**Background**

A toy brand that sells online wants a battery floor toy for children from three years: a talking robot that drives about, bumps into things and finds its own way on. It travels by post in a light carton. Most returns of such toys come from limbs broken on the way or in the first week, and from batteries that arrive flat.

**Goals**

- It runs on hard indoor floors at 0.2 m/s or more on fresh batteries.
- It gets away from a wall or chair leg within 5 s, unaided.
- It speaks and plays music, and its face and trunk light up.
- A child can lift each arm through at least 75 degrees, and the arm stays there.
- Switched off, it draws no current.

**Constraints**

- Volume: 60,000 a year.
- Cost: shop price about 20 euro; factory cost at most 5 euro without batteries.
- Size: with its arms down it fits a space 200 mm wide, 110 mm deep and 290 mm tall.
- Mass: 400 g at most, with batteries.
- Supply: AA cells (IEC R6, up to 14.5 x 50.5 mm). They are changed with a screwdriver, and no other small part may come loose meanwhile. The toy draws 2.7 W at most while it plays.
- Loads, each for a few seconds: 100 N down on the head; 90 N pulling along an arm (EN 71-1); 67 N across an arm at the hand (ASTM F963); 50 N on any lit window.
- It survives a fall of 0.75 m from a table.
- The maker is an injection moulder of toys with hand assembly. Its presses mould one colour at a time, and a mould may have one slide at most.

# The design

**What the child and the floor ask**

The toy stands 260 mm tall and weighs about 350 g, or 3.4 N. Driving it is easy; the child's hands set the strength. The worst cases are 100 N on the head, which goes down into the wheels, and 67 N across a hand about 70 mm from the shoulder.

**Leaving a wall without a sensor**

| Choice | Taken | Rejected, and why |
|---|---|---|
| Steering | one motor and a swivelling drive disc | two motors and a bump sensor: a second gear train and more electronics against a 5 euro cost |
| Supply | three AA cells, 4.5 V | two: 3 V leaves white lamps no margin; four: about 20 g more and a bay 15.4 mm taller |
| Arm axis | front to back, so arms lift sideways | side to side: the hand stands 40 mm outward of the shoulder, so a 90 N pull along the arm would draw its flange out of the body with 90 x 40 / 70 = 51 N |
| Shell split | front and rear | left and right: a seam through face and windows |

A vertical shaft on the disc's own axis turns the drive axle through a pinion and crown. The disc is free to turn endlessly, so no wire enters it. On the open floor the tyres hold its heading. At a wall the wheels slip, and the shaft's reaction turns the disc until the way is free.

**Torque and speed**

- Ratio: 28/8 x 30/10 x 24/10 x 14/10 = 35.3.
- Speed: 8,000 / 35.3 = 227 rpm; on 20 mm wheels that is 0.24 m/s.
- Slip: two thirds of the weight at a friction of 0.6 gives about 0.7 N of grip per tyre. Both slip at 1.4 N x 10 mm = 14 mN m on the axle, or 10 mN m at the vertical shaft.
- Available there: 2.5 mN m of motor stall x 25.2 x 60% = 38 mN m. The wheels slip before the motor stalls.
- Collar friction: 2.3 N x 0.2 x 11 mm = 5 mN m, half of what the slipping wheels send back.

The fast stages are module 0.5 and the slow ones 0.6. Every mesh pairs PA6 with acetal. Shafts run greased in moulded holes, which saves bushes.

**Both drive wheels on the floor**

Two rear wheels and the disc make a tripod, but the disc has two wheels, 25.5 mm apart. Its collar therefore carries the gearbox on two crowns, ahead and behind, 0.3 mm high. The disc rocks 1.5 degrees each way, which takes up 0.6 mm of unevenness.

A 100 N push on the head puts 100 x 33/45 = 73 N on the disc, so 37 N on each wheel. The axle bears on both sides of each wheel: 37 x 4.15 x 4.05 / 8.2 = 76 N mm, or 97 MPa in its 2 mm end. Borne on the inside only, it would see twice that. Ribs 15.5 mm high on the gearbox tray lead the push from the base plate's posts to the collar.

**Shoulders that get pulled**

Each arm has a ring 22.6 mm across and 7 mm thick, which turns between two domes of the body. A 6.2 mm post on the front shell passes through it, along the mould's opening direction.

- Pull: 90 x 11.1 x 3.7 / 14.8 = 250 N mm on the post, 11 MPa.
- Bend: 67 N x 54 mm on the 16 x 7 mm web gives 28 MPa, and 31 with the twist. ABS yields at about 42. As two loose halves the web would reach 55 MPa in bending alone, so a spigot with crush ribs keys the halves together.
- Pose: a rubber ring is squeezed from 1.5 to 1.2 mm round the post. A 14 g arm needs about 6 mN m.

Round walls inside the torso close the domes' rims, so the ring bears all round at any angle.

**Windows, cells and current**

One colour per shot makes each window its own piece. Visor, chest lens and belly lens are each staked on four 2.2 mm pegs; 50 N on a single peg is 13 MPa. The ear lenses are trapped by their flanges in the head's seam.

The cells lie across the back. The door's screw has an 8 mm neck. It slides 6.4 mm in the 1.6 mm door, more than its 6 mm of thread, so it comes free of the body and stays in the door.

Current: motor 0.3 A at a wall, speaker 4.5 V / 18 ohm = 0.25 A, three lamps 0.045 A. That is 0.6 A, or 2.7 W. A resettable fuse guards the whole, and a second one a stalled motor.

**Pieces, materials, processes**

| Pieces | Material | Process and what it asks |
|---|---|---|
| Body, head and arm shells, door, base plate, gearbox halves, disc cover | ABS | moulded; 0.6 degrees of draft; one slide from below in each body mould |
| Visor, chest, belly and ear lenses | tinted transparent ABS, for falls | moulded; facets or dimples spread the light, and beads pattern the unlit ears |
| Drive disc, crown gear, output gear, axle crown | acetal | moulded; slides on ABS and PA6 |
| Motor pinion, spur gear, shaft pinion | PA6 | moulded |
| Wheels; tyres | PP; TPE | moulded apart, pressed together |
| Vertical shaft, two axles | steel C10C | cold headed; the driven two stepped, so drive wheels, shaft pinion and output gear press home to shoulders |
| Contacts; springs | steel DC01; spring steel | stamped; coiled; nickel plated |
| Sound board | FR4 | etched and placed |

Bought: a size 130 motor, a 29 mm speaker, lamps, slide switch, keyed plugs, gear pins, rubber rings, 26 equal 2.3 x 8 mm screws, the necked door screw and two M2 screws for the switch.

**Wires stay in the back**

The rear shells and the chassis carry everything electric. Four wires pass up the fixed neck. None crosses a joint or reaches a front shell. Three plugs of different series cannot be swapped, and forks take the pull off the tags of motor, speaker and visor lamp.

**Assembly and service**

1. Lay the rear body in a nest; fit contacts, switch and board.
2. Add the rear head with speaker and lamp.
3. Press the output gear onto the vertical shaft while the disc is still open and an anvil can back the shaft. Then close axle, disc and gearbox.
4. Lay the rear axle with its wheels in the base plate, screw the gearbox on, and screw this chassis to the rear body; push in the motor plug.
5. Stake the lenses into the front shells, and lay the finished arms on their posts. Close the body, lay in the ear lenses, close the head, and drive ten screws from behind and the last two from below. Cells and door come last.

The owner opens only the battery door.

**Check against the brief**

| Target | Verdict |
|---|---|
| 0.2 m/s | met by calculation: 0.24 |
| Off a wall in 5 s | to be tested; estimated 2 to 3 s |
| Speech, music, lights | speaker, lamps and board provided, the board's circuit not yet drawn; the chest lens's outer corners lie just outside the lamp's 80 degree beam, so evenness is to be tested |
| Arm lift 75 degrees | met: 86 between stops; holding to be tested |
| No current when off | met: the switch breaks the plus lead |
| 200 x 110 x 290 mm | met: 176 x 97 x 260 |
| 400 g | not shown: about 350 is an estimate; the masses of all pieces and cells must be added up before release |
| AA cells, no small part loose | met: the bay is 14.9 mm deep for 14.5 mm cells, and leaves the springs 4.8 mm beside a 50.5 mm cell; the screw stays in the door |
| 2.7 W | not shown: 0.595 A x 4.5 V = 2.68 W has no margin for the speech chip or for fresh cells, which give more than 4.5 V, so the speaker needs a larger series resistor; a jammed motor takes more until its fuse trips, so the board must limit its current |
| 100, 90 and 50 N | stresses above are low: 11 and 13 MPa in ABS against 42, 97 in steel against 200 or more; the windows' own bending between their pegs is still to be worked out; to be tested |
| 67 N across the arm | open: the web holds, at 31 of 42 MPa, only if the spigot makes its halves bend as one; the arm tilts an estimated 5 to 8 degrees, and the post's root and the slot's corners yield locally, so the shoulder must be stiffened, then tested |
| 0.75 m fall | to be tested |
| 60,000 a year | not shown: moulding cycles and assembly time must be worked out to set the number of cavities and work places |
| 5 euro | not costed; served by one motor, no sensor, moulded bearings and one main screw size |
| One colour, one slide | met |

67 N across the arm would leave it a small permanent set, so the shoulder needs a thicker ring and larger domes. The disc clears the floor by only 3 mm, so this is no toy for deep carpet. The tyres wear a little at every wall.

design.py (build123d, millimetres) builds the pieces and their assembly, and ends with product, the parts list, where each made piece names the folder of its shop programs. Part 1 of 3:

FILE: design.py
"""Talking bump-and-go toy robot. It faces -y. Shells and lenses are drawn where they stand in the product."""

import math
from functools import cache

from build123d import *


# ---------------------------------------------------------------- mouldings and screws
FRONT, REAR = -1, 1
WALL = 1.6
DRAFT = 0.6  # degrees
SLOPE = math.tan(math.radians(DRAFT))
GAP = 0.2
CORE = 1.2  # depth in the wall to which bosses and ribs are rooted
FAR = 70  # beyond the skin

SCREW_D, SCREW_L = 2.3, 8  # the tapping screws that close the mouldings
PILOT_D, CLEAR_D, WELL_D = 1.9, 2.6, 5
BOSS_D, TUBE_D, SPIGOT = 5, 7.6, 1.2
PEG_D, STAKE_D, STAKE_H = 2.2, 3.8, 1  # heat stakes behind the lenses and the speaker
WIRE_D, FORK_SLOT, FORK_T = 0.9, 1.6, 1.2  # a pair of wires is pressed into a fork, which takes the pull off their tags
MEET_Y = -8  # where the rear shells' tubes meet the front shells' bosses
LIP_H, LIP_SKIN, LIP_PLAY = 1.3, 0.8, 0.08  # a lip of each front shell lies in a rebate behind the rear shell's skin

# ---------------------------------------------------------------- body
SKIRT_Z = 3.6
BACK = (0.97, 2.0)  # the rear half's depth against the front's, and its fullness
FULLNESS, LOBE = 2.1, 0.42  # of a leg's section; LOBE: where it is deepest, as a share of the half width
THIGH_SLOPE = (0.22, 0.1)  # the thigh's top edge rises toward the side and falls toward the front
# height, half width, depth, depth of the flat flank
TORSO = [(77, 36, 28, 8), (83, 40.8, 33.8, 9.5), (89, 43.8, 37.2, 11), (96, 45.2, 39, 11), (108, 45.4, 40, 11), (120, 45.2, 40.2, 11),
         (131, 44.4, 39.2, 11), (142, 42.4, 37, 10), (151, 38.6, 34.4, 8.5), (158, 33.8, 31.6, 6), (163, 30.4, 29.8, 4), (167, 27, 26.8, 3)]
# height, half width, depth, depth at the groove between the legs, share of the thigh's slope
HIPS = [(58, 45.6, 33.5, 27.5, 0), (70, 45.4, 34, 28, 0), (80, 44.7, 34.2, 28.5, 0), (86, 43.4, 33, 28.5, 0), (92, 38.5, 28, 25, 0)]
THIGH = [(30, 54.8, 39.2, 33, 0), (68.4, 48.9, 36.7, 31.6, 1), (69.6, 48.1, 35.9, 30.9, 1), (71.2, 43, 31.6, 26.2, 1)]
FOOT = [(15, 59.2, 46.6, 38.8, 0), (24, 58.8, 46.6, 38.6, 0), (32, 57.6, 46, 37.6, 0), (39, 55.9, 43.9, 36.2, 0), (45.5, 54, 40.8, 34.2, 0),
        (48, 52, 38, 32.2, 0), (50, 48, 34, 29, 0)]
GUARD = [(16, 61.6, 48, 38, 0), (26, 61.2, 48, 38, 0), (36, 59.8, 47, 37, 0), (47, 56.8, 43.4, 34, 0), (55, 53.8, 40, 32, 0), (60, 50, 36, 29, 0)]
RIM = [(SKIRT_Z, 63.4, 48.8, 40.8, 0), (4.2, 64, 49.4, 41.4, 0), (19.2, 63.6, 48.8, 40.6, 0), (20.3, 62.9, 48.1, 39.9, 0), (22.2, 57.4, 44, 36, 0)]
RIM_ROOM = [(-2, *RIM[1][1:]), *RIM[2:]]  # the room inside the rim is open below, and narrows upward
GUARD_EDGE = [(-4, 57.6), (7, 56.2), (18, 50.6), (28, 41), (35, 28.5), (38.4, 14)]  # depth, height
VENT = [(11.4, 47), (18.1, 32.2), (43.4, 32.6), (45.2, 51), (11.4, 51)]
VENT_Z, VENT_RIBS, VENT_PITCH, VENT_DEPTH = 32, 6, 2.45, (0.7, 1.8)
KNEE, KNEE_TURN = (27.7, 58.6), 11
KNEE_PANEL = [(20.8, 50.8, 0.6), (35, 51.6, 0.6), (33, 64.4, 5), (22.4, 64.4, 5)]
KNEE_RING = [(0, 1), (1.2, 1.1), (2.2, 1.9), (3.3, 2.1), (4.3, 1.5), (5.1, -0.5)]  # radius, height
HIP_MARK = [(14.8, 75), (26.2, 75), (26.5, 82.8), (14.4, 81)]
CHEST_GROOVE = (31, 128, 131, 12)  # from x, from z, to z, up to the flank at this depth
RELIEF = 0.7
NECK_R, NECK_Z, THROAT_R, COLLAR_R, COLLAR_Z = 29, 169.6, 21.5, 24.2, 172.6
NECK_KEY = 2.4  # a rib of each head shell in a notch of the collar keeps the head facing forward
BODY_SCREWS = [(s * x, z) for x, z in ((38.5, 96), (42, 63)) for s in (-1, 1)]
BODY_LIPS = [(9, 17.5), (25, 52), (60, 76), (89, 141)]  # from z, to z, between the steps of the skin

# ---------------------------------------------------------------- shoulders and arms
# The shoulder domes are part of the body shells. Each arm's ring turns in the slot between them, so that the arm lifts sideways.
SHOULDER_X, SHOULDER_Z = 40.5, 155.2
BALL_R, BAND, DOME_H, DOME_BLEND = 11.3, 7, 9, 1
POST_D, RING_BORE = 6.2, 6.7
RING_SEAT = (8.8, 10, 24)  # radii and depth of the wall that carries each dome's rim on inside the torso
O_RING = (6, 1.5)  # bore x cord, squeezed between post and ring so that the arm keeps its pose
RING_KEY, KEY_PLAY = (5.4, 7, 1.4), 0.25  # radii and height of the spigot that makes the ring's two halves bend as one
CRUSH_RIBS = 8  # on the spigot: they take up its play
ARM_RANGE = (-2, 84)
# outlines about the shoulder: x, z and the rounding of the corner
UPPER_ARM = [(16.2, 7.2, 3), (12.6, -3.6, 5), (8, -10, 3), (1.8, -14.4, 2.5), (10.2, -26.6, 5), (19, -32.4, 2), (31.4, -21.6, 2.5), (26.6, -4, 9)]
ELBOW = [(28, -18), (14.6, -29), (21.6, -37.4), (34.6, -25.6)]
FOREARM = [(35.6, -18.6, 3), (27.2, -27, 5), (17.6, -36.4, 2.5), (24.8, -51.2, 4), (33.8, -50.8, 4), (41.6, -45.4, 2.5), (39.6, -29, 7)]
HAND = [(38.4, -42, 1), (27.6, -44, 1), (28.4, -52.6, 2), (34.4, -59.4, 2), (38.6, -65.6, 1.5), (46.4, -67, 2.5), (48.2, -58.6, 4), (45, -50.6, 4)]
UPPER_PANEL = [(17.4, -5.6), (4, -22.7), (13, -31.2), (24.6, -20.4)]
FORE_PANEL = [(32.8, -28.6), (18, -42.8), (20.6, -48.5), (35.8, -42.4)]
PANEL_DEPTH, PANEL_END = 0.5, 3  # the panels run on round the arm's inner edge, and end this far from the seam
UPPER_H, ELBOW_H, FORE_H, HAND_H = 11.2, 8, 10, 8.2  # half thickness
PILLOW = [(0, 0), (0.35, 0.07), (0.65, 0.26), (0.87, 0.58), (1, 1)]  # share of the height, share of the edge's roll
ROLL, HAND_ROLL = 3.6, 2.2
MIDDLE_FINGER = [(39.6, -62.4, 1), (31.8, -75, 1.5), (35.8, -78.6, 2), (46.4, -67.2, 2), (46, -62.6, 1)]
OUTER_FINGER = [(40.4, -62, 1), (33.2, -73.2, 1.2), (36.6, -76.6, 1.5), (45.4, -66.8, 1.5), (45.2, -62.2, 1)]
THUMB = [(27, -48, 1), (26.4, -66, 1), (29.2, -66.6, 1), (35, -56, 3), (34.4, -48, 1)]
THUMB_BACK = [(-52, 0), (-56, 4.6), (-68, 6.2)]  # its back leaves the seam toward the tip: z, depth
HAND_HOLLOW = [(29.6, -42), (30.3, -51.8), (36.1, -58.2), (41.4, -66), (45.2, -63), (44.4, -55), (37.4, -45.6), (37, -42)]
FINGER_HOLLOW = [(41.6, -63), (35.4, -73.1), (36.8, -74.2), (43.6, -65.4)]
MIDDLE_H, FINGER_H, THUMB_H = 2.4, 6.8, 9.4
WEB_W, WEB_ANGLE = 16, -34
WEB_RIBS, WEB_RIB_T = [(-6.3, 23.8), (-2.9, 23.8), (2.2, 35), (6.4, 31)], 1.1  # place across the web and reach from the shoulder
ARM_LIPS = [(-80, -19.5)]  # from the fingertips up to the web's ribs
ARM_SCREWS = [(17.7, -17.5), (30.2, -38.5)]

# ---------------------------------------------------------------- head
HEAD_Z, HEAD_R, HEAD_DEPTH, HEAD_LEAN = 208.5, 49.3, 43.4, 1.2  # each dome's centre lies HEAD_LEAN past the seam, for draft
FACE_H, BROW_H, BEZEL_H, PAD_H, CREST_H = 1.4, 2.1, 2.2, 3.2, 2.7  # above the helmet
FACE = [(9, 171, 9), (29, 176, 9), (42, 184, 3), (47.5, 196, 3), (47.5, 216, 3), (32.6, 233.2, 1.5), (28.4, 234.2, 1.5), (24.5, 228.6, 1.5)]
BROW = [(26.2, 225.4, 1), (29.8, 230.2, 1), (43.4, 217, 1), (45.2, 219.8, 1), (32.8, 233.7, 1.5), (28.2, 234.7, 1.5), (24.3, 229.1, 1.5)]
CREST = [(22.4, 235.2, 3), (15.6, 243.6, 4), (14, 252, 4), (14, 266, 1)]
STRIP, STRIP_END = [(8.6, 243.6, 2.5), (8.6, 266, 1)], 3  # a panel sunk into the crest, and how far from the seam it ends
PAD = [(-5, 175.4, 1), (5, 177.6, 2), (14, 183, 3), (15, 193, 3), (17.6, 206, 5), (17.8, 219.5, 3), (20.8, 229, 3), (12, 235, 3), (-5, 241.4, 1)]  # depth, height
BUMP_ANGLE = 37.5  # from upright
BUMP = [(8.2, 46), (7.4, 50.2), (6.2, 51.8), (4.3, 52.3), (3.6, 53.9), (0, 54.3)]  # radius, distance from the head's centre
BUMP_HOLLOW = [(5.6, 44), (5, 49.8), (2.4, 50.8), (2, 52.2), (0, 52.5)]
MOUTH = [(8.7, 174.4, 0.6), (10.4, 182.4, 0.6)]
MOUTH_RIBS, MOUTH_DEPTH, CHIN_AXIS = 4, (0.5, 1.3), 11  # CHIN_AXIS: the centre of the chin's curve in plan
MOUTH_SLIT = (7, 1.2, 176.4)  # width, height, place
HEAD_SCREWS = [(s * x, z) for x, z in ((24, 239), (30.5, 183)) for s in (-1, 1)]
HEAD_LIPS = [(180, 190.5), (224.5, 262)]  # below and above the ears
EAR_Z, EAR_R, EAR_FLANGE_R, EAR_X = 207.6, 14.4, 15.6, 45.6
EAR_FLANGE_T, EAR_RIB = 1.3, (1.8, 14)  # the flange, and the thickness and width of the ribs behind it
EAR = [(EAR_R, 5.2), (13.4, 6.8), (11.4, 7.8), (11, 7.6), (9, 8.9), (8.6, 8.7), (6.2, 9.7), (5.6, 10.8), (3.4, 11.3), (0, 11.5)]  # radius, height
EAR_HOLLOW = [(13, 0), (12.8, 4.8), (10.6, 6.2), (4.8, 8.6), (3, 9.7), (0, 9.9)]
EAR_BEADS = (40, 11.6, 4.7)  # a ring of beads inside the lens: count, radius and the height of their tips
SPEAKER_D, SPEAKER_RIM, SPEAKER_Y, SPEAKER_Z = 29, 2, 32, 220  # 8 ohm film-cone speaker behind the back of the head
SOUND_HOLES = [(0, 1), (5, 6), (10, 12)]  # radius, count
SOUND_HOLE_D, HEAD_FORK = 2, (28, 186.5)  # the fork's tip and height

# ---------------------------------------------------------------- lenses
VISOR = [(13, 186, 12), (29.4, 190, 3), (31.8, 203, 10), (30.8, 215, 3), (14, 220.6, 13)]
VISOR_PEGS = [(s * 19, z) for s in (-1, 1) for z in (183.6, 223)]
CHEST = [(10.8, 131.9, 1.5), (22.1, 123.2, 1.5), (33.3, 134.4, 1.5), (20.8, 152, 1.5)]
CHEST_PEGS = [(s * x, z) for s in (-1, 1) for x, z in ((28.6, 147.4), (29.6, 125.4))]
BELLY_Z, BELLY_R, BELLY_HUB_R, BELLY_WEB, BUTTON_R = 103, 20, 8.6, 3, 6.3
BELLY_PEGS = [(s * 20.3, BELLY_Z + up * 11.7) for s in (-1, 1) for up in (-1, 1)]
DIMPLES, DIMPLE_D = [(11.4, 4, 15.5), (14.3, 5, 14), (17.2, 6, 12.4)], 1.7  # radius, count and degrees apart in each sector
CHEST_PROUD, BELLY_PROUD = 1.3, 1.8
LENS_FIT, LENS_FLANGE, LENS_SEAT, LENS_T = 0.15, 1.8, 0.06, 1.6
FACET, FACET_H, FACET_WALL = 3.4, 0.7, 1.8  # FACET_WALL: what is left between two facets
# White T-1 3/4 lamps with a beam of 80 degrees stand 43 to 55 behind the lenses, where the beam is 77 to 97 across
LED_D, LED_FLANGE, LED_PITCH, LED_HOLE_D = 5, (5.8, 1), 2.54, 0.9
VISOR_LAMP = (23.6, 198)  # depth and height of its seat, in a holder on the back of the head
HOLDER_D, HOLDER_SEAT, HOLDER_SLOT = 8, 1.6, 2.6

# ---------------------------------------------------------------- cell bay and switch
PACK = [(35, 76, 7), (35, 148.5, 6), (27, 157.5, 5)]
PACK_Y, DOOR_T = 42.1, 1.6
SEAT_Y = PACK_Y - DOOR_T
DOOR = [(31, 89, 2), (31, 151, 8)]
HOOK_X, HOOK_W, HOOK_T, HOOK_GRIP = 13, 8, 1.5, 2.2
# The door's screw is driven through the door's pilot hole once. Its neck then slides there by more than the thread's length,
# so that it stays in the door, which swings out on its hooks.
DOOR_SCREW_Z, DOOR_SCREW_L, SCREW_NECK_D, SCREW_NECK_L, NECK_BORE = 94.2, 14, 1.7, 8, 3
CELL_D, CELL_L, CELL_PITCH, BAY_Z, BAY_Y = 14.3, 50.3, 15.4, 121, 25.6  # the bay takes three IEC R6 (AA) cells, 14.5 x 50.5 at most
CELL_Y = BAY_Y + CELL_D / 2 + 0.05
CELLS = [(BAY_Z + CELL_PITCH, 1), (BAY_Z, -1), (BAY_Z - CELL_PITCH, 1)]  # height, side of the plus pole
BAY_X, CONTACT_X = 29.4, 28.3
CONTACT_T, CONTACT_W, CONTACT_H, DIMPLE_TOP, DIMPLE_H = 0.3, 12, 14, 2.2, 0.7
CONTACT_CORNER, TAIL_W, TAIL_L, EYE_D, EYE_FROM_END = 0.5, 2.6, 6, 1.2, 1.5
TAIL_ROOT, TAIL_BEND = CELL_Y - BAY_Y + WALL + 0.1, 60  # each contact's tail is bent over behind the bay's floor
PLUS_X = CONTACT_X - CONTACT_T - DIMPLE_H
SPRING_D, SPRING_WIRE, SPRING_FREE = 4.8, 0.5, 8.5
SPRING_L = CONTACT_X - CONTACT_T + PLUS_X - CELL_L
SWITCH_Z, SWITCH_HOLES, SWITCH_TRAVEL, KNOB = 82.6, 15, 3, 3  # miniature slide switch with tapped M2 holes

# ---------------------------------------------------------------- sound board
BOARD_W, BOARD_H, BOARD_T, BOARD_CORNER, BOARD_Y, BOARD_HOLE_X = 50, 52, 1.6, 2, 16, 20.5
BOARD_PEGS, BOARD_PEG_HOLE, BOARD_POST_D = [(-BOARD_HOLE_X, -14), (BOARD_HOLE_X, 18)], 2.1, 3.4  # they let the board in one way only
BOARD_LAMPS = {"chest": (0, 18), "belly": (0, BELLY_Z - BAY_Z)}
SOCKETS = {"supply": (-13, -20), "motor": (13, -20), "head": (-11, 20)}
# No plug fits another's socket. JST series, poles and pitch; the socket's width, depth and height; the height with its plug
CONNECTORS = {"supply": ("XH", 2, 2.5, (7.4, 5.8, 7), 9.8), "motor": ("PH", 2, 2, (5.9, 4.5, 6), 8), "head": ("ZH", 4, 1.5, (7.5, 3.5, 4.5), 5.6)}
SOCKET_WALL, SOCKET_FLOOR, PLUG_GRIP = 0.5, 1.2, 0.04

# ---------------------------------------------------------------- base and drive
BASE_Z, BASE_T, BASE_HOLE_D = 6, 1.8, 3
BASE_PLAY = 0.35  # between the plate's top edge and the rim, so that the body's seam closes round it
BASE_SCREWS = [(s * x, y) for x, y in ((27, -44), (24, 41)) for s in (-1, 1)]
BASE_PILOT = [(PILOT_D / 2 + 0.3, -0.3), (PILOT_D / 2, 0.4), (PILOT_D / 2 - 7 * SLOPE, 7.2)]  # radius, height above the plate
WHEEL_D, WHEEL_W, RIM_D, TYRE_BORE = 20, 6, 16, 15.4
AXLE_Z = WHEEL_D / 2
SHAFT_D, JOURNAL_D, SHAFT_CHAMFER = 2, 3, 0.2  # the driven shafts are thicker between their ends, and so have shoulders
RUN_D, GEAR_BORE, PRESS_D = 2.2, 2.15, 1.92  # for wheels and axles, for gears on pins, and on knurls
JOURNAL_RUN_D, JOURNAL_PRESS_D = 3.2, 2.92
REAR_Y, REAR_HUB_X, REAR_AXLE_L, REAR_SLOT_W = 32, 30.3, 78, 7.2
REAR_RIB_X, REAR_FORK_H = (29, 38.3), 3  # a rib of the body bears on the axle on each side of each wheel, and closes the base plate's fork
SWIVEL_Y, DISC_R, DISC_Z, DISC_WALL = -13, 20, (3, 22), 1.4
HUB_D, HUB_TOP, COLLAR_D, COLLAR_W = 6, 27.6, 22, 1.6
ROCKER_R, ROCKER_H = 12, 0.3  # two crowns on the collar, ahead and behind, let the disc rock 1.5 degrees each way, so that both wheels bear
CHEEK_X, DRIVE_HUB_X, DRIVE_AXLE_L = (6.8, 8.6), 8.75, 37
AXLE_SEAT_X, AXLE_SEAT_W = (16.8, 18.9), 4.4  # outside the wheels, the axle's ends run in two pads on the disc's wall
DISC_SCREW_Y = 12.5
DECK_Z = 22.8  # the gearbox's underside, which rests on the disc's collar
DECK_SCREWS = [(s * 27, SWIVEL_Y) for s in (-1, 1)]
RIB_T, DECK_RIB_H, GUSSET_H, GUSSET_L = 1.4, 15.5, 13, (28, 42)  # ribs that lead a push on the head to the disc; the gussets' reach ahead of and behind their posts
DECK_RIB_ANGLE, DECK_RIB_L = 23, 22  # the front ribs run into the box's nose, which lies over the front crown of the collar
LID_SCREWS = [(-15.2, SWIVEL_Y), (22, 23.4)]
FINE, COARSE, SHIFT, BACKLASH = 0.5, 0.6, 0.3, 0.1  # modules of the fast and the slow stages
MOTOR_TEETH, CROWN_TEETH, PINION_TEETH, SPUR_TEETH, OUTPUT_TEETH, AXLE_TEETH = 8, 28, 10, 30, 24, 14
RATIO = CROWN_TEETH / MOTOR_TEETH * SPUR_TEETH / PINION_TEETH * OUTPUT_TEETH / PINION_TEETH * AXLE_TEETH / PINION_TEETH  # 35.3
SPUR_Y = SWIVEL_Y + COARSE * (PINION_TEETH + OUTPUT_TEETH) / 2
CROWN_Y = SPUR_Y + FINE * (PINION_TEETH + SPUR_TEETH) / 2
CROWN_TOOTH = [(6.8, 1.08, 0.44), (8, 1.42, 0.27)]  # radius, thickness at the root and at the tip
AXLE_TOOTH = [(4.15, 1.22, 0.56), (5.1, 1.88, 0.28)]
CROWN_WEB, CROWN_ROOT, CROWN_TIP = 1.2, 1.4, 0.35  # the root lies CROWN_ROOT modules under the pitch plane
AXLE_CROWN_L = CHEEK_X[0] - 0.1
AXLE_CROWN_Z = AXLE_CROWN_L - COARSE * (PINION_TEETH / 2 + CROWN_ROOT) - CROWN_WEB
SHAFT_Z, SHAFT_L, PINION_W = 13.4, 28, 3.8
OUTPUT_Z, SPUR_Z, CROWN_Z = (27.8, 30, 33), (29.6, 33.4, 35.9), (33, 36.3, 40)  # each gear's foot, step and top
SHAFT_JOURNAL, AXLE_JOURNAL = (PINION_W, OUTPUT_Z[0] - SHAFT_Z), (DRIVE_AXLE_L / 2 - DRIVE_HUB_X, DRIVE_AXLE_L / 2 + DRIVE_HUB_X)
MOTOR_Z = CROWN_Z[1] + CROWN_WEB + FINE * (CROWN_ROOT + MOTOR_TEETH / 2)
MOTOR_X, MOTOR_L, MOTOR_D, MOTOR_FLAT, MOTOR_SHAFT = 15.3, 25, 20.1, 15.1, 9.4  # size 130 frame
MOTOR_NOSE, MOTOR_TAIL, MOTOR_TAG_Y, MOTOR_PINION_W = (6.15, 1.7), (9.9, 2.3), 7.4, 5
MOTOR_RPM = 8000
PIN_L, END_PLAY, LID_FORK_X, FLOOR_RIB_H = 20, 0.35, 23, 4.8
GEAR_ROOM, LID_TOP = 9.2, MOTOR_Z + MOTOR_FLAT / 2 + 0.05 + WALL

UP = (Align.CENTER, Align.CENTER, Align.MIN)
DOWN = (Align.CENTER, Align.CENTER, Align.MAX)
FRONT_HALF = Solid.make_box(200, 100, 300, Plane((-100, -100, -10)))
FRONT_QUARTER = Solid.make_box(100, 100, 300, Plane((0, -100, -10)))


# ================================================================ outlines and forms
def both(points):
    """A symmetric outline from its +x side, listed upward."""
    return points + [(-p[0], *p[1:]) for p in reversed(points)]


def outline(points, y=0, inset=0, rounding=1):
    """A face on the front view through corners (x, z), anticlockwise. A corner is rounded over its third number."""
    corners = [Vector(p[0], y, p[1]) for p in points]
    ways = [(b - a).normalized() for a, b in zip(corners, corners[1:] + corners[:1])]
    inward = [Vector(-w.Z, 0, w.X) for w in ways]
    corners = [c + (inward[k - 1] + inward[k]) * (inset / (1 + inward[k - 1].dot(inward[k]))) for k, c in enumerate(corners)]
    sides = [(b - a).length for a, b in zip(corners, corners[1:] + corners[:1])]
    arcs = []
    for k, (p, c) in enumerate(zip(points, corners)):
        reach = min(p[2] if len(p) > 2 else rounding, 0.47 * sides[k - 1], 0.47 * sides[k])
        arcs.append(Edge.make_tangent_arc(c - ways[k - 1] * reach, ways[k - 1], c + ways[k] * reach))
    return Face(Wire([e for a, b in zip(arcs, arcs[1:] + arcs[:1]) for e in (a, Edge.make_line(a @ 1, b @ 0))]))


def prism(points, inset=0, near=1, far=-FAR, draft=0, rounding=1):
    """The outline drawn out along y from near to far; with draft it narrows on the way."""
    start = outline(points, near, inset, rounding)
    if not draft:
        return Solid.extrude(start, (0, far - near, 0))
    end = outline(points, far, inset + abs(far - near) * math.tan(math.radians(draft)), rounding)
    return Solid.make_loft([start.outer_wire(), end.outer_wire()], True)


def turned(profile, axis=Plane.XY, smooth=False):
    """A profile of (radius, height) points, closed along its axis and revolved."""
    ends = [(0, p[1]) for p in (profile[-1], profile[0]) if p[0]]
    with BuildPart() as part:
        with BuildSketch(Plane.XZ):
            with BuildLine():
                (Spline if smooth else Polyline)(*profile)
                Polyline(profile[-1], *ends, profile[0])
            make_face()
        revolve(axis=Axis.Z)
    return axis.location * part.solid()


def toward(x, y, z, way=REAR):
    """A plane at that point whose normal points to the rear or the front."""
    return Plane((x, y, z), x_dir=(1, 0, 0), z_dir=(0, way, 0))


def surface_y(form, x, z):
    """Where the front of a form lies at (x, z)."""
    return min(point.Y for point, _ in form.find_intersection_points(Axis((x, -FAR, z), (0, 1, 0))))


def sided(shape, way):
    return shape if way == FRONT else shape.mirror(Plane.XZ)


def fair(points, ways):
    return Edge.make_spline([Vector(p) for p in points], ways, parameters=[float(k) for k in range(len(points))], scale=False)


def closed(edge, *corners):
    stops = [edge @ 1, *map(Vector, corners), edge @ 0]
    return Wire([edge, *(Edge.make_line(a, b) for a, b in zip(stops, stops[1:]))])


def torso_section(z, half, deep, flank):
    """An arched front between two flat flanks."""
    edge, sag = half - 0.05 * flank, deep - flank
    r = (edge**2 + sag**2) / (2 * sag)
    end = math.asin(min(edge / r, 1))
    points = [(r * math.sin(end * k / 4), r - deep - r * math.cos(end * k / 4), z) for k in range(-4, 5)]
    ways = [Vector(math.cos(t), math.sin(t), 0) * (r * end / 4) for t in (-end, end)]
    return closed(fair(points, ways), (half + 0.1, 2, z), (-half - 0.1, 2, z))


def leg_section(z, half, deep, groove, lean, full):
    """One leg's lobe, from the groove between the legs round to the seam, and a little past both."""
    mid = LOBE * half
    plan = [(mid * u, deep - (deep - groove) * (1 - u) ** 2) for u in (-0.1, 0.27, 0.63)]
    plan += [(mid + (half - mid) * math.sin(t) ** (2 / full), deep * math.cos(t) ** (2 / full)) for t in map(math.radians, (0, 16, 33, 51, 70))]
    plan += [(half + 0.1, -2)]
    slant = lambda x, d: Vector(x, -d, lean * (THIGH_SLOPE[0] * x - THIGH_SLOPE[1] * d))
    ways = [slant(0.37 * mid, 0.81 * (deep - groove)), slant(0.02 * deep, -0.42 * deep)]
    return closed(fair([slant(*p) + Vector(0, 0, z) for p in plan], ways), slant(plan[0][0], -2) + Vector(0, 0, z))


@cache
def torso(way=FRONT, inset=0):
    """Half the torso, facing front; with inset, what lies that far under its skin."""
    depth = 1 if way == FRONT else BACK[0]
    rows = [(z, half, max(deep * depth, min(deep, NECK_R + 1)), flank) for z, half, deep, flank in TORSO]
    sections = []
    for k, (z, half, deep, flank) in enumerate(rows):
        a, b = rows[max(k - 1, 0)], rows[min(k + 1, len(rows) - 1)]
        less = [inset * math.hypot(1, (b[i] - a[i]) / (b[0] - a[0])) for i in (1, 2)]
        sections.append(torso_section(z, half - less[0], deep - less[1], flank))
    return Solid.make_loft(sections) & FRONT_HALF


def leg_sections(rows, way, inset):
    depth, full = (1, FULLNESS) if way == FRONT else BACK
    return [leg_section(z - 0.7 * inset, half - inset, deep * depth - inset, groove * depth - inset, lean, full) for z, half, deep, groove, lean in rows]


def leg_layer(rows, way=FRONT, inset=0, ruled=False):
    return Solid.make_loft(leg_sections(rows, way, inset), ruled) & FRONT_QUARTER


def leg_row(rows, z, less=0):
    """A layer's row at a height between the listed ones, drawn in by less."""
    a, b = next((a, b) for a, b in zip(rows, rows[1:]) if a[0] <= z <= b[0])
    return (z, *(u + (v - u) * (z - a[0]) / (b[0] - a[0]) - less for u, v in zip(a[1:4], b[1:4])), 0)


def eased(block, skin, size, bevel=False):
    """What a block has in common with a form, with the edges in the form's skin rounded or bevelled, except along the seam."""
    block = (block & skin).solid()
    front = [f for f in block.faces().filter_by(GeomType.BSPLINE) if skin.shell().distance_to(f.center()) < 0.01]
    rim = [e for f in front for e in f.edges() if abs(e.center().Y) > 0.01 and sum(e in g.edges() for g in front) == 1]
    return block.chamfer(size, None, rim) if bevel else block.fillet(size, rim)


def recess(points, form):
    """What a panel of that outline with sloping walls, sunk into a form, takes away."""
    y = surface_y(form, *(sum(p[k] for p in points) / len(points) for k in (0, 1)))
    return prism(points, -1.8, y - 4, y + 5, draft=25) - Pos(0, RELIEF, 0) * form


def dome(side, inset):
    """A shoulder's cap, cut from a ball, in front of the arm's ring."""
    r = (BALL_R**2 + DOME_H**2) / (2 * DOME_H)
    base = -BAND / 2 - GAP
    ball = Solid.make_sphere(r - inset, Plane((side * SHOULDER_X, base + r - DOME_H, SHOULDER_Z), x_dir=(0, 1, 0), z_dir=(0, 0, 1)))
    return ball & Pos(0, base, 0) * FRONT_HALF


def torso_with_domes(way, inset):
    with BuildPart() as part:
        add(torso(way, inset))
        for side in (-1, 1):
            add(dome(side, inset))
        if not inset:
            caps, skin = (part.faces().filter_by(kind).edges() for kind in (GeomType.SPHERE, GeomType.BSPLINE))
            fillet([e for e in caps if e in skin], DOME_BLEND)
    return part.part


@cache
def helmet(proud=0):
    """Half an ellipsoid in front of the seam, round as seen from the front."""
    with BuildPart() as part:
        add(Solid.make_sphere(HEAD_R + proud, Plane((0, 0, 0), x_dir=(0, 0, 1), z_dir=(1, 0, 0)), angle3=180))
        scale(by=(1, (HEAD_DEPTH + proud) / (HEAD_R + proud), 1))
    return (Pos(0, HEAD_LEAN, HEAD_Z) * part.solid()) & FRONT_HALF


def ankle_guard(way, inset):
    depth = 1 if way == FRONT else BACK[0]
    with BuildPart() as part:
        with BuildSketch(Plane.YZ.offset(35)):
            with BuildLine():
                edge = Spline([(inset - d * depth, z - inset) for d, z in GUARD_EDGE])
                Polyline(edge @ 1, (8, 10), edge @ 0)
            make_face()
        extrude(amount=FAR, dir=(1, 0, 0))
        add(leg_layer(GUARD, way, inset), mode=Mode.INTERSECT)
        if not inset:
            skin, crest = (part.faces().filter_by(kind).edges() for kind in (GeomType.BSPLINE, GeomType.EXTRUSION))
            fillet([e for e in skin if e in crest], 2)
    return part.part


def foot_with_vent():
    ribs = [leg_row(FOOT, VENT_Z - 2, VENT_DEPTH[1])]
    for k in range(VENT_RIBS):
        ribs += [leg_row(FOOT, VENT_Z + (k + share) * VENT_PITCH, VENT_DEPTH[deep]) for share, deep in ((0.02, 1), (0.3, 0), (0.72, 0))]
    ribs += [leg_row(FOOT, VENT_Z + (VENT_RIBS + 0.2) * VENT_PITCH, 3)]
    with BuildPart() as part:
        add(leg_layer(FOOT))
        add(prism(VENT, near=-10) - leg_layer(ribs, ruled=True), mode=Mode.SUBTRACT)
    return part.part


def thigh_with_knee():
    thigh = leg_layer(THIGH, ruled=True)
    seat = toward(KNEE[0], surface_y(thigh, *KNEE) + RELIEF, KNEE[1], FRONT).rotated((0, 0, KNEE_TURN))
    with BuildPart() as part:
        add(thigh)
        add(recess(KNEE_PANEL, thigh), mode=Mode.SUBTRACT)
        add(turned(KNEE_RING, seat, smooth=True))
    return part.part


def leg(way, inset):
    """The +x leg: rim, ankle guard, foot, thigh and hip, each a layer over the next."""
    shown = way == FRONT and not inset
    rim = RIM_ROOM if inset else RIM
    with BuildPart() as part:
        add(leg_layer(rim, way, inset, ruled=True))
        add(foot_with_vent() if shown else leg_layer(FOOT, way, inset and inset + 0.8 * (way == FRONT)))
        add(thigh_with_knee() if shown else leg_layer(THIGH, way, inset, ruled=True))
        hips = leg_layer(HIPS, way, inset)
        add(hips - recess(HIP_MARK, hips) if shown else hips)
        add(ankle_guard(way, inset))
    return part.part


def neck(inset):
    """The neck, and on it the grooved collar round which the head closes."""
    if inset:
        bore = THROAT_R - inset
        return turned([(NECK_R - inset, 158), (NECK_R - inset, NECK_Z - inset), (bore, NECK_Z - inset + 0.6), (bore, 200)])
    top = COLLAR_Z + WALL
    return turned([(NECK_R, 158), (NECK_R, NECK_Z), (THROAT_R, NECK_Z + 0.6), (THROAT_R, COLLAR_Z), (COLLAR_R, COLLAR_Z + 0.25), (COLLAR_R, top), (THROAT_R - 3, top + 0.5)])


def backpack(inset):
    face = SEAT_Y - inset if inset else PACK_Y
    levels = [(0, inset + 0.01), (face - 1.4, inset + 0.7), (face - 0.4, inset + 1.1), (face, inset + 2.1)]
    return Solid.make_loft([outline(both(PACK), -y, less).outer_wire() for y, less in levels], True)


@cache
def body_form(way, inset=0):
    """Half the body's skin as one solid; with inset, the room under it."""
    with BuildPart() as part:
        add(leg(way, inset))
        mirror(about=Plane.YZ)
        add(torso_with_domes(way, inset))
        add(neck(inset) & FRONT_HALF)
        if way == REAR:
            add(backpack(inset))
    return sided(part.solid(), way)


def raised(block, height, radius, inset):
    """What a block adds to the helmet, up to that height above it; with inset, to the room under it."""
    return block & helmet(height - inset) if inset else eased(block, helmet(height), radius)


@cache
def crested_helmet(inset):
    """Half the helmet with its crest, ear pads and bumps, facing front; with inset, the room under it."""
    with BuildPart() as pad:
        with BuildSketch(Plane.YZ.offset(30)):
            add(outline(PAD, inset=inset).rotate(Axis.X, -90).mirror(Plane.YZ))
        extrude(amount=FAR, dir=(1, 0, 0))
    pad = raised(pad.part, PAD_H, 2, inset)
    crest = raised(prism(both(CREST), inset - 0.4, far=-50, draft=1), CREST_H - RELIEF / 2 * bool(inset), 0.9, inset)
    hollow = [(r + (WALL - inset) * (r > 0), h + WALL - inset) for r, h in BUMP_HOLLOW]
    bumps = [turned(hollow if inset else BUMP, Plane((0, 0, HEAD_Z)).rotated((0, side * BUMP_ANGLE, 0))) & FRONT_HALF for side in (-1, 1)]
    with BuildPart() as part:
        add(helmet(-inset))
        add([pad, pad.mirror(Plane.YZ), crest, *bumps])
        if not inset:
            add(prism(both(STRIP), -0.8, -50, -STRIP_END, 1.5) - helmet(CREST_H - RELIEF), mode=Mode.SUBTRACT)
    return part.solid()


@cache
def head_form(way, inset=0):
    """Half the helmet, with the face on the front half; with inset, the room under it."""
    with BuildPart() as part:
        add(crested_helmet(inset))
        if way == FRONT:
            add(raised(prism(both(FACE), inset), FACE_H, 2, inset))
        if way == FRONT and not inset:
            add(eased(prism(both(BROW)), helmet(BROW_H), 0.6, bevel=True))
            add(raised(prism(both(VISOR), -2.1) - prism(both(VISOR), near=2), BEZEL_H, 0.8, inset))
    return sided(part.solid(), way)


def pillow(points, height, inset, roll=ROLL):
    """A block of the arm: its outline rolls in toward a flat front."""
    roll -= 0.6 * inset
    return Solid.make_loft([outline(points, -(height - 1.3 * inset) * up, inset + roll * over).outer_wire() for up, over in PILLOW])


def bevelled(points, height, edge):
    """A finger: drafted sides with a bevel round its front."""
    levels = [(0, 0), (height - edge, 0.03 * height), (height, 0.03 * height + edge)]
    return Solid.make_loft([outline(points, -y, less).outer_wire() for y, less in levels], True)


def behind_thumb():
    """The room between the thumb and the seam, beside the palm."""
    side = Wire.make_polygon([(24, -depth, z) for z, depth in THUMB_BACK] + [(24, 0, THUMB_BACK[-1][0])])
    return Solid.extrude(Face(side), (12, 0, 0)) - prism(HAND, -0.35, -10, 1, draft=1)


@cache
def arm_form(way, inset=0):
    """Half the left arm about its shoulder; with inset, the room in it."""
    with BuildPart() as part:
        add(pillow(UPPER_ARM, UPPER_H, inset))
        add(pillow(ELBOW, ELBOW_H, inset))
        add(pillow(FOREARM, FORE_H, inset))
        if inset:
            add(prism(HAND_HOLLOW, inset - WALL, 0, inset + 0.6 - HAND_H, draft=3))
            add(prism(FINGER_HOLLOW, inset - WALL, 0, inset + 0.4 - FINGER_H, draft=2, rounding=0.6))
        else:
            add(pillow(HAND, HAND_H, 0, HAND_ROLL))
            add(bevelled(MIDDLE_FINGER, MIDDLE_H, 0.5))
            add(bevelled(OUTER_FINGER, FINGER_H, 0.9))
            if way == FRONT:
                add(bevelled(THUMB, THUMB_H, 0.9) - behind_thumb())
                for panel, block, height in ((UPPER_PANEL, UPPER_ARM, UPPER_H), (FORE_PANEL, FOREARM, FORE_H)):
                    add(prism(panel, -0.4, -height - 1, -PANEL_END, draft=3) - pillow(block, height, PANEL_DEPTH), mode=Mode.SUBTRACT)
    return sided(part.solid(), way)


# ================================================================ lips, screw pillars and stakes
def past_seam(form, inset, depth):
    """A front form's face on the seam, that far under its skin, drawn out into the rear shell."""
    return Solid.extrude(form(FRONT, inset).faces().filter_by(Plane.XZ).sort_by(Axis.Y)[-1], (0, depth, 0))


def bands(runs, grow=0):
    return Compound([Solid.make_box(200, 10, high - low + 2 * grow, Plane((-100, -5, low - grow))) for low, high in runs])


def lip(form, runs):
    """The inner half of a front shell's wall, where it runs on past the seam."""
    return (past_seam(form, LIP_SKIN + LIP_PLAY, LIP_H) - past_seam(form, WALL, LIP_H + 1)) & bands(runs)


def rebate(form, runs):
    """What the rear shell's wall leaves free for the lip."""
    return past_seam(form, LIP_SKIN, LIP_H + GAP) & bands(runs, GAP)


# A pillar's plane lies where boss and tube meet, with its normal toward the screw's head.
def boss(at, length, d=BOSS_D):
    """The boss that a screw cuts into, with a lead-in on its tip and on its pilot hole."""
    pilot = PILOT_D / 2
    hole = turned([(pilot - SLOPE * (length - 0.5), -length), (pilot, -0.5), (pilot + 0.3, 0)], at)
    return turned([(d / 2 + SLOPE * length, -length), (d / 2, -0.3), (d / 2 - 0.3, 0)], at) - hole


def tube(at, length, d=TUBE_D):
    """The tube that carries a screw's head, and locates on the boss."""
    return turned([(d / 2, -SPIGOT), (d / 2 + SLOPE * (length + SPIGOT), length)], at)


def well(at, length, d=BOSS_D):
    """The tube's socket, clearance hole and well."""
    socket, clear, head = d / 2 + 0.1, CLEAR_D / 2, WELL_D / 2
    return turned([(socket + 0.2, -SPIGOT), (socket, 0.3 - SPIGOT), (socket, 0), (clear, 0), (clear, WALL), (head, WALL), (head + SLOPE * length, length)], at)


def rod(x, z, d, near=-10, far=-FAR):
    return Solid.make_cylinder(d / 2, abs(far - near), toward(x, min(near, far), z))


def fork(at, length, height):
    """Two ribs that stand on a plane, along its x, with a slot for two wires between them."""
    with BuildPart() as part:
        with BuildSketch(at):
            with GridLocations(0, FORK_SLOT + FORK_T, 1, 2):
                Rectangle(length, FORK_T)
        extrude(amount=height, taper=DRAFT)
    return part.part


def stakes(places, root, wall, staked):
    """Pegs on the inside of a wall that pass through a lens's flange: melted down to heads, or as moulded."""
    seat = LENS_SEAT + LENS_T + 0.02
    tip = Pos(0, seat + STAKE_H * (1 if staked else (STAKE_D / PEG_D) ** 2), 0) * wall
    peg = turned([(PEG_D / 2 + 5 * SLOPE, -5), (PEG_D / 2 - 9 * SLOPE, 9)])
    pegs = [(toward(x, surface_y(wall, x, z), z).location * peg) & root for x, z in places]
    if staked:
        pegs = [peg + (rod(x, z, STAKE_D) & Pos(0, seat, 0) * wall) for peg, (x, z) in zip(pegs, places)]
    return [peg - tip for peg in pegs]


def facets(form, depth, half, low, high):
    """All that lies behind a field of small pyramids, depth under the front of a form."""
    across, up = math.ceil(half / FACET), math.ceil((high - low) / FACET)
    xs, zs = [k * FACET for k in range(-across, across + 1)], [low + k * FACET for k in range(up + 1)]
    deep = {(x, z): surface_y(form, x, z) + depth for x in xs[across:] for z in zs}
    grid = [[Vector(x, deep[abs(x), z], z) for z in zs] for x in xs]
    polygons = []
    for left, right in zip(grid, grid[1:]):
        for k in range(up):
            square = [left[k], right[k], right[k + 1], left[k + 1]]
            apex = sum(square, Vector()) / 4 + Vector(0, FACET_H, 0)
            polygons += [[a, b, apex] for a, b in zip(square, square[1:] + square[:1])]
    borders = [[c[0] for c in grid], grid[-1], [c[-1] for c in grid][::-1], grid[0][::-1]]
    behind = lambda p: Vector(p.X, 0, p.Z)
    polygons += [[*b, behind(b[-1]), behind(b[0])] for b in borders] + [[behind(b[0]) for b in borders]]
    return Solid(Shell([Face(Wire.make_polygon(p)) for p in polygons])).fix()


def lens_skin(name):
    """The surface in which a lens's front lies."""
    return {"visor": lambda: helmet(FACE_H + 0.3), "chest": lambda: Pos(0, -CHEST_PROUD, 0) * torso(), "belly": lambda: Pos(0, -BELLY_PROUD, 0) * torso()}[name]()


def lens_wall(name):
    """The inside of the wall against which a lens's flange lies."""
    return helmet(FACE_H - WALL) if name == "visor" else torso(FRONT, WALL)


def flange(shape, pegs, name):
    """A lens's flange with an eye for each peg, solid to the rear."""
    return shape.fuse(*(rod(x, z, PEG_D + 4) for x, z in pegs)).clean() & Pos(0, LENS_SEAT, 0) * lens_wall(name)

def sectors(inset=0, draft=0):
    """The belly lens's four sectors and its button, drawn out to the front."""
    plane = toward(0, -28, BELLY_Z, FRONT)
    with BuildPart() as part:
        with BuildSketch(plane) as sketch:
            Circle(BELLY_R - inset)
            Circle(BELLY_HUB_R + inset, mode=Mode.SUBTRACT)
            with PolarLocations(0, 2, angular_range=180):
                Rectangle(3 * BELLY_R, BELLY_WEB + 2 * inset, mode=Mode.SUBTRACT)
            fillet(sketch.vertices(), max(1.4 - inset, 0.5))
            Circle(BUTTON_R - inset)
        extrude(amount=20, taper=draft)
    return part.part


# ================================================================ body shells
def shoulder_slot(side):
    half = BAND / 2 + GAP
    return turned([(BALL_R + 0.5, -half), (BALL_R + 0.55, 0), (BALL_R + 0.5, half)], toward(side * SHOULDER_X, 0, SHOULDER_Z))


def shoulder_pillar(side):
    return toward(side * SHOULDER_X, BAND / 2 + GAP + SPIGOT, SHOULDER_Z)


def ring_seats(way):
    """A round wall in each shoulder closes the dome's rim, so that the arm's ring bears all round in every pose."""
    inner, outer, depth = RING_SEAT
    places = [toward(side * SHOULDER_X, way * BAND / 2, SHOULDER_Z, way) for side in (-1, 1)]
    return [turned([(outer, 0), (outer + SLOPE * depth, depth)], at) - turned([(inner, 0), (inner - SLOPE * depth, depth)], at) for at in places]


def neck_notch(way):
    width = NECK_KEY + 2 * GAP
    return sided(Solid.make_box(width, 10, 10, Plane((-width / 2, 0.1 - THROAT_R - 10, COLLAR_Z - GAP))), way)


def base_pilot(x, y):
    return Pos(x, y, BASE_Z + BASE_T) * turned(BASE_PILOT)


def base_lugs(way):
    """The lugs inside the rim that take the base plate's screws."""
    z = BASE_Z + BASE_T
    lugs = []
    for x, y in BASE_SCREWS:
        if y * way > 0:
            section = [(x - 2.2, z), (x + 2.2, z), (x + 2.2, z + 8.6), (x - 2.2, z + 8.6)]
            lugs.append(prism(section, -0.08, y + 7 * way, y - 2.4 * way, DRAFT, 0.5))
    return lugs


def make_body_front(staked=True):
    bosses = [boss(toward(x, MEET_Y, z), 30) for x, z in BODY_SCREWS]
    x, low, high, depth = CHEST_GROOVE
    with BuildPart() as part:
        add(body_form(FRONT))
        groove = prism([(x, low), (FAR, low), (FAR, high), (x, high)], near=-depth, rounding=0.5) - Pos(0, RELIEF, 0) * torso()
        add([groove, groove.mirror(Plane.YZ)], mode=Mode.SUBTRACT)
        add(body_form(FRONT, WALL) - (bosses + base_lugs(FRONT) + ring_seats(FRONT)), mode=Mode.SUBTRACT)
        add(lip(body_form, BODY_LIPS))
        add([shoulder_slot(-1), shoulder_slot(1), neck_notch(FRONT), prism(both(CHEST), near=-10), sectors()], mode=Mode.SUBTRACT)
        add([boss(shoulder_pillar(side), BAND + DOME_H + 0.6, POST_D) for side in (-1, 1)])
        add([base_pilot(x, y) for x, y in BASE_SCREWS if y < 0], mode=Mode.SUBTRACT)
        add(stakes(CHEST_PEGS + BELLY_PEGS, torso(FRONT, CORE), lens_wall("chest"), staked))
    return part.part


def bay_outline(grow=0):
    top = 1.5 * CELL_PITCH + grow
    return both([(BAY_X + grow, BAY_Z - top), (BAY_X + grow, BAY_Z + top)])


def bay_ribs():
    """What stands in the bay: a cradle between two cells, a pad behind each contact, and lips that hold the contacts' edges."""
    box = lambda x0, x1, z0, z1: [(min(x0, x1), min(z0, z1)), (max(x0, x1), min(z0, z1)), (max(x0, x1), max(z0, z1)), (min(x0, x1), max(z0, z1))]
    stand = lambda points, height: prism(points, 0, BAY_Y - 0.5, BAY_Y + height, DRAFT, 0.2)
    ribs = [stand(box(-18, 18, z - 0.55, z + 0.55), 4.2) for z in (BAY_Z - CELL_PITCH / 2, BAY_Z + CELL_PITCH / 2)]
    for side in (-1, 1):
        ribs += [stand(box(side * CONTACT_X, side * (BAY_X + 0.8), z - 3, z + 3), 11) for z, _ in CELLS]
        for z, way in ((-1, -1), (-1, 1), (0, -1), (1, 1)):
            edge = BAY_Z + side * (z * CELL_PITCH + way * CONTACT_W / 2)
            face, along = CONTACT_X - CONTACT_T - GAP, side * way
            ribs.append(stand(box(side * (face - 1.25), side * face, edge - along * 1.1, edge + along * 2.2), 11))
            ribs.append(stand(box(side * (face - 1.25), side * (BAY_X + 0.8), edge + along * GAP, edge + along * 2.2), 11))
    return ribs


def door_pilot(grow=0):
    """The room for the neck of the door's screw, and the pilot hole under it."""
    pilot, neck = PILOT_D / 2 + grow, NECK_BORE / 2 + grow
    step, depth = SCREW_NECK_L - DOOR_T + grow, DOOR_SCREW_L - DOOR_T + 0.6 + grow
    return turned([(pilot - SLOPE * (depth - step), -depth), (pilot, -step), (neck - SLOPE * step, 0.5 - step), (neck, 0)], toward(0, SEAT_Y, DOOR_SCREW_Z))


def board_post(x, y):
    """A post on the bay's floor that carries the board, with a peg through it."""
    post, peg, length = BOARD_POST_D / 2, BOARD_PEG_HOLE / 2 - 0.1, BAY_Y - CORE - BOARD_Y
    profile = [(post + SLOPE * length, -length), (post, 0), (peg, 0), (peg - 0.02, BOARD_T + 0.4), (peg - 0.4, BOARD_T + 1)]
    return turned(profile, toward(x, BOARD_Y, BAY_Z + y, FRONT))


def tail_slots():
    """Where the contacts' tails pass through the bay's floor."""
    width, height = 1.2, TAIL_W + 0.6
    places = [(side * (CONTACT_X + 0.15), BAY_Z + side * up * CELL_PITCH) for side in (-1, 1) for up in (-1, 0.5)]
    return [Solid.make_box(width, 2 * WALL + 0.4, height, Plane((x - width / 2, BAY_Y - WALL - 0.2, z - height / 2))) for x, z in places]


def make_body_rear():
    inside, door_top = SEAT_Y - WALL, DOOR[1][1]
    pillars = [toward(x, MEET_Y, z) for x, z in BODY_SCREWS]
    top, half = AXLE_Z + SHAFT_D / 2, RIB_T / 2
    ribs = [prism([(x - half, top), (x + half, top), (x + half, top + GUSSET_H), (x - half, top + GUSSET_H)], -0.2, REAR_Y + 20, REAR_Y - 3.5, DRAFT, 0.3)
            for x in (side * x for side in (-1, 1) for x in REAR_RIB_X)]
    with BuildPart() as part:
        add(body_form(REAR))
        # tubes for the screws, lugs for the base plate, seats for the arms' rings, and the ribs that bear on the rear axle stand in the hollow
        add(body_form(REAR, WALL) - ([tube(at, 50) for at in pillars] + base_lugs(REAR) + ring_seats(REAR) + ribs), mode=Mode.SUBTRACT)
        add(rebate(body_form, BODY_LIPS), mode=Mode.SUBTRACT)
        add([shoulder_slot(-1), shoulder_slot(1), neck_notch(REAR)], mode=Mode.SUBTRACT)
        add(prism(both([(DOOR[0][0], 70, 1), DOOR[1]]), -GAP, SEAT_Y, FAR), mode=Mode.SUBTRACT)
        # cell bay, with slots for the contacts' tails and the door's hooks
        add(prism(bay_outline(WALL), -0.2, SEAT_Y - 0.4, BAY_Y - WALL, DRAFT, 1.6))
        add(turned([(BOSS_D / 2, -DOOR_SCREW_L), (BOSS_D / 2 + 0.4, -0.4)], toward(0, SEAT_Y, DOOR_SCREW_Z)))
        add(prism(bay_outline(), -0.16, SEAT_Y + 0.4, BAY_Y, DRAFT, 0.4), mode=Mode.SUBTRACT)
        add(bay_ribs())
        add(tail_slots(), mode=Mode.SUBTRACT)
        with Locations(*[(side * HOOK_X, SEAT_Y, door_top + 0.1) for side in (-1, 1)]):
            Box(HOOK_W + 0.6, 2 * WALL + 0.2, HOOK_T + HOOK_GRIP + 0.6, align=DOWN, mode=Mode.SUBTRACT)
        add(door_pilot(), mode=Mode.SUBTRACT)
        # switch
        with Locations((0, SEAT_Y, SWITCH_Z)):
            Box(KNOB + SWITCH_TRAVEL + 0.8, 2 * WALL + 0.2, KNOB + 0.6, mode=Mode.SUBTRACT)
        add([rod(side * SWITCH_HOLES / 2, SWITCH_Z, 2.3, FAR, inside - 0.1) for side in (-1, 1)], mode=Mode.SUBTRACT)
        # bosses and posts for the board, the tubes' ends past the seam, and the shoulders' tubes
        add([boss(toward(side * BOARD_HOLE_X, BOARD_Y, BAY_Z, FRONT), BAY_Y - CORE - BOARD_Y) for side in (-1, 1)] + [board_post(x, y) for x, y in BOARD_PEGS])
        add([tube(at, WALL - MEET_Y) for at in pillars] + [tube(shoulder_pillar(side), DOME_H - 2.8, POST_D + 2.8) for side in (-1, 1)])
        add([well(at, 50) for at in pillars] + [well(shoulder_pillar(side), DOME_H, POST_D) for side in (-1, 1)], mode=Mode.SUBTRACT)
        add([base_pilot(x, y) for x, y in BASE_SCREWS if y > 0], mode=Mode.SUBTRACT)
    return part.part


def make_battery_door():
    top, under = DOOR[1][1], SEAT_Y - WALL - 0.1
    with BuildPart() as part:
        add(prism(both(DOOR), 0, SEAT_Y, PACK_Y, 2))
        for side in (-1, 1):
            with BuildSketch(Plane.YZ.offset(side * HOOK_X)):
                Polygon((SEAT_Y + 0.5, top - 0.2), (SEAT_Y + 0.5, top - HOOK_T - 0.05), (under - HOOK_T, top - HOOK_T), (under - HOOK_T, top + HOOK_GRIP),
                        (under - 0.5, top + HOOK_GRIP), (under, top + HOOK_GRIP - 0.8), (under, top), (SEAT_Y, top - 0.05), align=None)
            extrude(amount=HOOK_W / 2, both=True)
        # a guard round the screw's head, and ridges for the thumb
        at = toward(0, PACK_Y, DOOR_SCREW_Z)
        add(turned([(4, -0.2), (3.7, 1.8)], at) - turned([(WELL_D / 2, -0.3), (WELL_D / 2 + 0.1, 1.8)], at))
        for k in range(4):
            z = top - 10 - 3 * k
            add(prism([(-9, z), (9, z), (9, z + 1.6), (-9, z + 1.6)], 0, PACK_Y - 0.1, PACK_Y + 0.5, 20, 0.5))
        add(rod(0, DOOR_SCREW_Z, PILOT_D, FAR, 0), mode=Mode.SUBTRACT)
    return part.part


def make_chest_lens():
    skin, shape = lens_skin("chest"), both(CHEST)
    with BuildPart() as part:
        add(eased(prism(shape, LENS_FIT - 0.2, -10, draft=DRAFT), skin, 1))
        add(flange(prism(shape, -LENS_FLANGE, -10), CHEST_PEGS, "chest"))
        add(Pos(0, LENS_SEAT + LENS_T, 0) * lens_wall("chest"), mode=Mode.SUBTRACT)
        add(prism(shape, 1.3, -9, draft=DRAFT) & facets(skin, FACET_WALL, CHEST[2][0], CHEST[1][1], CHEST[3][1]), mode=Mode.SUBTRACT)
        add([rod(x, z, PEG_D + GAP) for x, z in CHEST_PEGS], mode=Mode.SUBTRACT)
    return part.part


def make_belly_lens():
    skin = lens_skin("belly")
    spots = [Vector(r, 0).rotate(Axis.Z, 45 + 90 * q + (k - (n - 1) / 2) * step) for q in range(4) for r, n, step in DIMPLES for k in range(n)]
    with BuildPart() as part:
        add([eased(sector, skin, 0.8) for sector in sectors(LENS_FIT - 0.05, DRAFT).solids()])
        add(flange(rod(0, BELLY_Z, 2 * (BELLY_R + 1.4)), BELLY_PEGS, "belly"))
        add(Pos(0, LENS_SEAT + LENS_T, 0) * lens_wall("belly"), mode=Mode.SUBTRACT)
        add(sectors(1.3, DRAFT) & Pos(0, LENS_T + 0.2, 0) * skin, mode=Mode.SUBTRACT)
        add(Compound([rod(p.X, BELLY_Z + p.Y, DIMPLE_D, -30) for p in spots]) - Pos(0, RELIEF, 0) * skin, mode=Mode.SUBTRACT)
        add(turned([(0, -0.6), (2.4, -0.45), (3.6, 0.6)], toward(0, surface_y(skin, 0, BELLY_Z), BELLY_Z, FRONT)), mode=Mode.SUBTRACT)
        add([rod(x, z, PEG_D + GAP) for x, z in BELLY_PEGS], mode=Mode.SUBTRACT)
    return part.part


# ================================================================ head
def neck_nest(grow=0):
    """The head's opening, which sits over the neck and in its groove."""
    profile = [(NECK_R + 0.25, 140), (NECK_R + 0.25, NECK_Z + 0.1), (THROAT_R + GAP, NECK_Z + 0.7), (THROAT_R + GAP, 178)]
    return turned([(r + grow, z + grow) for r, z in profile])


def ear_seat(side):
    return Plane((side * EAR_X, 0, EAR_Z), x_dir=(0, 1, 0), z_dir=(side, 0, 0))


def ear_hole(side, grow=0):
    """The opening for an ear lens, and the groove for its flange."""
    profile = [(EAR_FLANGE_R + GAP, -0.1 - 2 * grow), (EAR_FLANGE_R + GAP, EAR_FLANGE_T + 0.1), (EAR_R + LENS_FIT, EAR_FLANGE_T + 0.15), (EAR_R + LENS_FIT, 10)]
    return turned([(r + grow, z + grow) for r, z in profile], ear_seat(side))


def head_shell(way, standing):
    """Half of the head: the wall with its lip or rebate and what stands on it inside, the keyed shelf that sits in the neck's groove, and the seats of the ears."""
    x, (thick, wide) = EAR_X - 0.1, EAR_RIB
    rib = prism([(x - thick, EAR_Z - wide / 2), (x, EAR_Z - wide / 2), (x, EAR_Z + wide / 2), (x - thick, EAR_Z + wide / 2)], -0.1, way * 24, way * 11, DRAFT, 0.3)
    key = prism(both([(NECK_KEY / 2, COLLAR_Z - 1), (NECK_KEY / 2, COLLAR_Z + WALL)]), -0.1, way * 35, way * (THROAT_R + 2 * GAP), DRAFT, 0.3)
    shelf = turned([(45, 150), (45, COLLAR_Z + 1), (THROAT_R - 2, COLLAR_Z - 0.25)])
    with BuildPart() as part:
        add(head_form(way))
        add(head_form(way, WALL) - [shelf, key, rib, rib.mirror(Plane.YZ), *standing], mode=Mode.SUBTRACT)
        if way == FRONT:
            add(lip(head_form, HEAD_LIPS))
        else:
            add(rebate(head_form, HEAD_LIPS), mode=Mode.SUBTRACT)
        add([neck_nest(), ear_hole(-1), ear_hole(1)], mode=Mode.SUBTRACT)
    return part.part


def mouth():
    """The ribbed recess in the chin."""
    low, pitch = MOUTH[0][1], (MOUTH[1][1] - MOUTH[0][1]) / MOUTH_RIBS
    steps = [(k + share, deep) for k in range(MOUTH_RIBS) for share, deep in ((0.08, 1), (0.35, 0), (0.8, 0))]
    levels = [(low + up * pitch, MOUTH_DEPTH[deep]) for up, deep in [(-0.2, 1), *steps, (MOUTH_RIBS + 0.1, 1)]]
    ribs = [(CHIN_AXIS - surface_y(helmet(FACE_H), 0, z) - deep, z) for z, deep in levels]
    return prism(both(MOUTH), near=-20) - turned(ribs, Plane((0, CHIN_AXIS, 0), x_dir=(0, 1, 0), z_dir=(0, 0, 1)))


def make_head_front(staked=True):
    width, height, z = MOUTH_SLIT
    with BuildPart() as part:
        add(head_shell(FRONT, [boss(toward(x, MEET_Y, z), 30) for x, z in HEAD_SCREWS]))
        add((prism(both(MOUTH), -0.8) & helmet(FACE_H - CORE)) - helmet(FACE_H - WALL - 0.5))
        add([prism(both(VISOR), near=-10), mouth()], mode=Mode.SUBTRACT)
        add(prism(both([(width / 2, z - height / 2), (width / 2, z + height / 2)]), near=-COLLAR_R, rounding=0.5), mode=Mode.SUBTRACT)
        add(stakes(VISOR_PEGS, helmet(FACE_H - CORE), lens_wall("visor"), staked))
    return part.part


def lamp_holder():
    """A tube with a seat for the visor's lamp, slit underneath for the wires."""
    (y, z), seat, length, half = VISOR_LAMP, LED_FLANGE[0] / 2 + 0.05, 20, HOLDER_SLOT / 2
    with BuildPart() as part:
        add(turned([(HOLDER_D / 2 + SLOPE * length, -length), (HOLDER_D / 2, HOLDER_SEAT)], toward(0, y, z, FRONT)))
        room = [(LED_D / 2 - SLOPE * length, -length), (LED_D / 2, 0), (seat, 0), (seat, HOLDER_SEAT - 0.4), (seat + 0.3, HOLDER_SEAT)]
        add(turned(room, toward(0, y, z, FRONT)), mode=Mode.SUBTRACT)
        add(prism(both([(half, z - HOLDER_D), (half, z)]), 0, y - HOLDER_SEAT - 1, y + length + 1, DRAFT, 0.3), mode=Mode.SUBTRACT)
    return part.part


def make_head_rear(staked=True):
    seat, r = toward(0, SPEAKER_Y, SPEAKER_Z, FRONT), SPEAKER_D / 2
    pillars = [toward(x, MEET_Y, z) for x, z in HEAD_SCREWS]
    tip, z = HEAD_FORK
    wire_fork = fork(Plane((0, HEAD_DEPTH, z), x_dir=(0, 0, 1), z_dir=(0, -1, 0)), 5, HEAD_DEPTH - tip)
    # the speaker's seat, with three pegs that are melted down over its rim
    spots = PolarLocations(r + 1.4, 3, 90).local_locations
    ring = turned([(r + 1.6, -11), (r + 1.4, SPEAKER_RIM)], seat).fuse(*(seat.location * at * turned([(1.9, -11), (1.7, SPEAKER_RIM)]) for at in spots)).clean()
    ring -= turned([(r - 1.15, -11), (r - 1, 0), (r + 0.1, 0), (r + 0.25, SPEAKER_RIM)], seat)
    with BuildPart() as part:
        add(head_shell(REAR, [*(tube(at, 50) for at in pillars), lamp_holder(), wire_fork, ring]))
        add([tube(at, WALL - MEET_Y) for at in pillars])
        add([well(at, 50) for at in pillars], mode=Mode.SUBTRACT)
        with Locations(seat.offset(SPEAKER_RIM)), Locations(*spots):
            if staked:
                Cylinder(PEG_D, STAKE_H * 0.8, align=UP)
            else:
                Cylinder(PEG_D / 2, STAKE_H * 0.8 * 4, align=UP)
        with BuildSketch(seat):
            for radius, count in SOUND_HOLES:
                with PolarLocations(radius, count):
                    Circle(SOUND_HOLE_D / 2)
        extrude(amount=-14, mode=Mode.SUBTRACT)
    return part.part
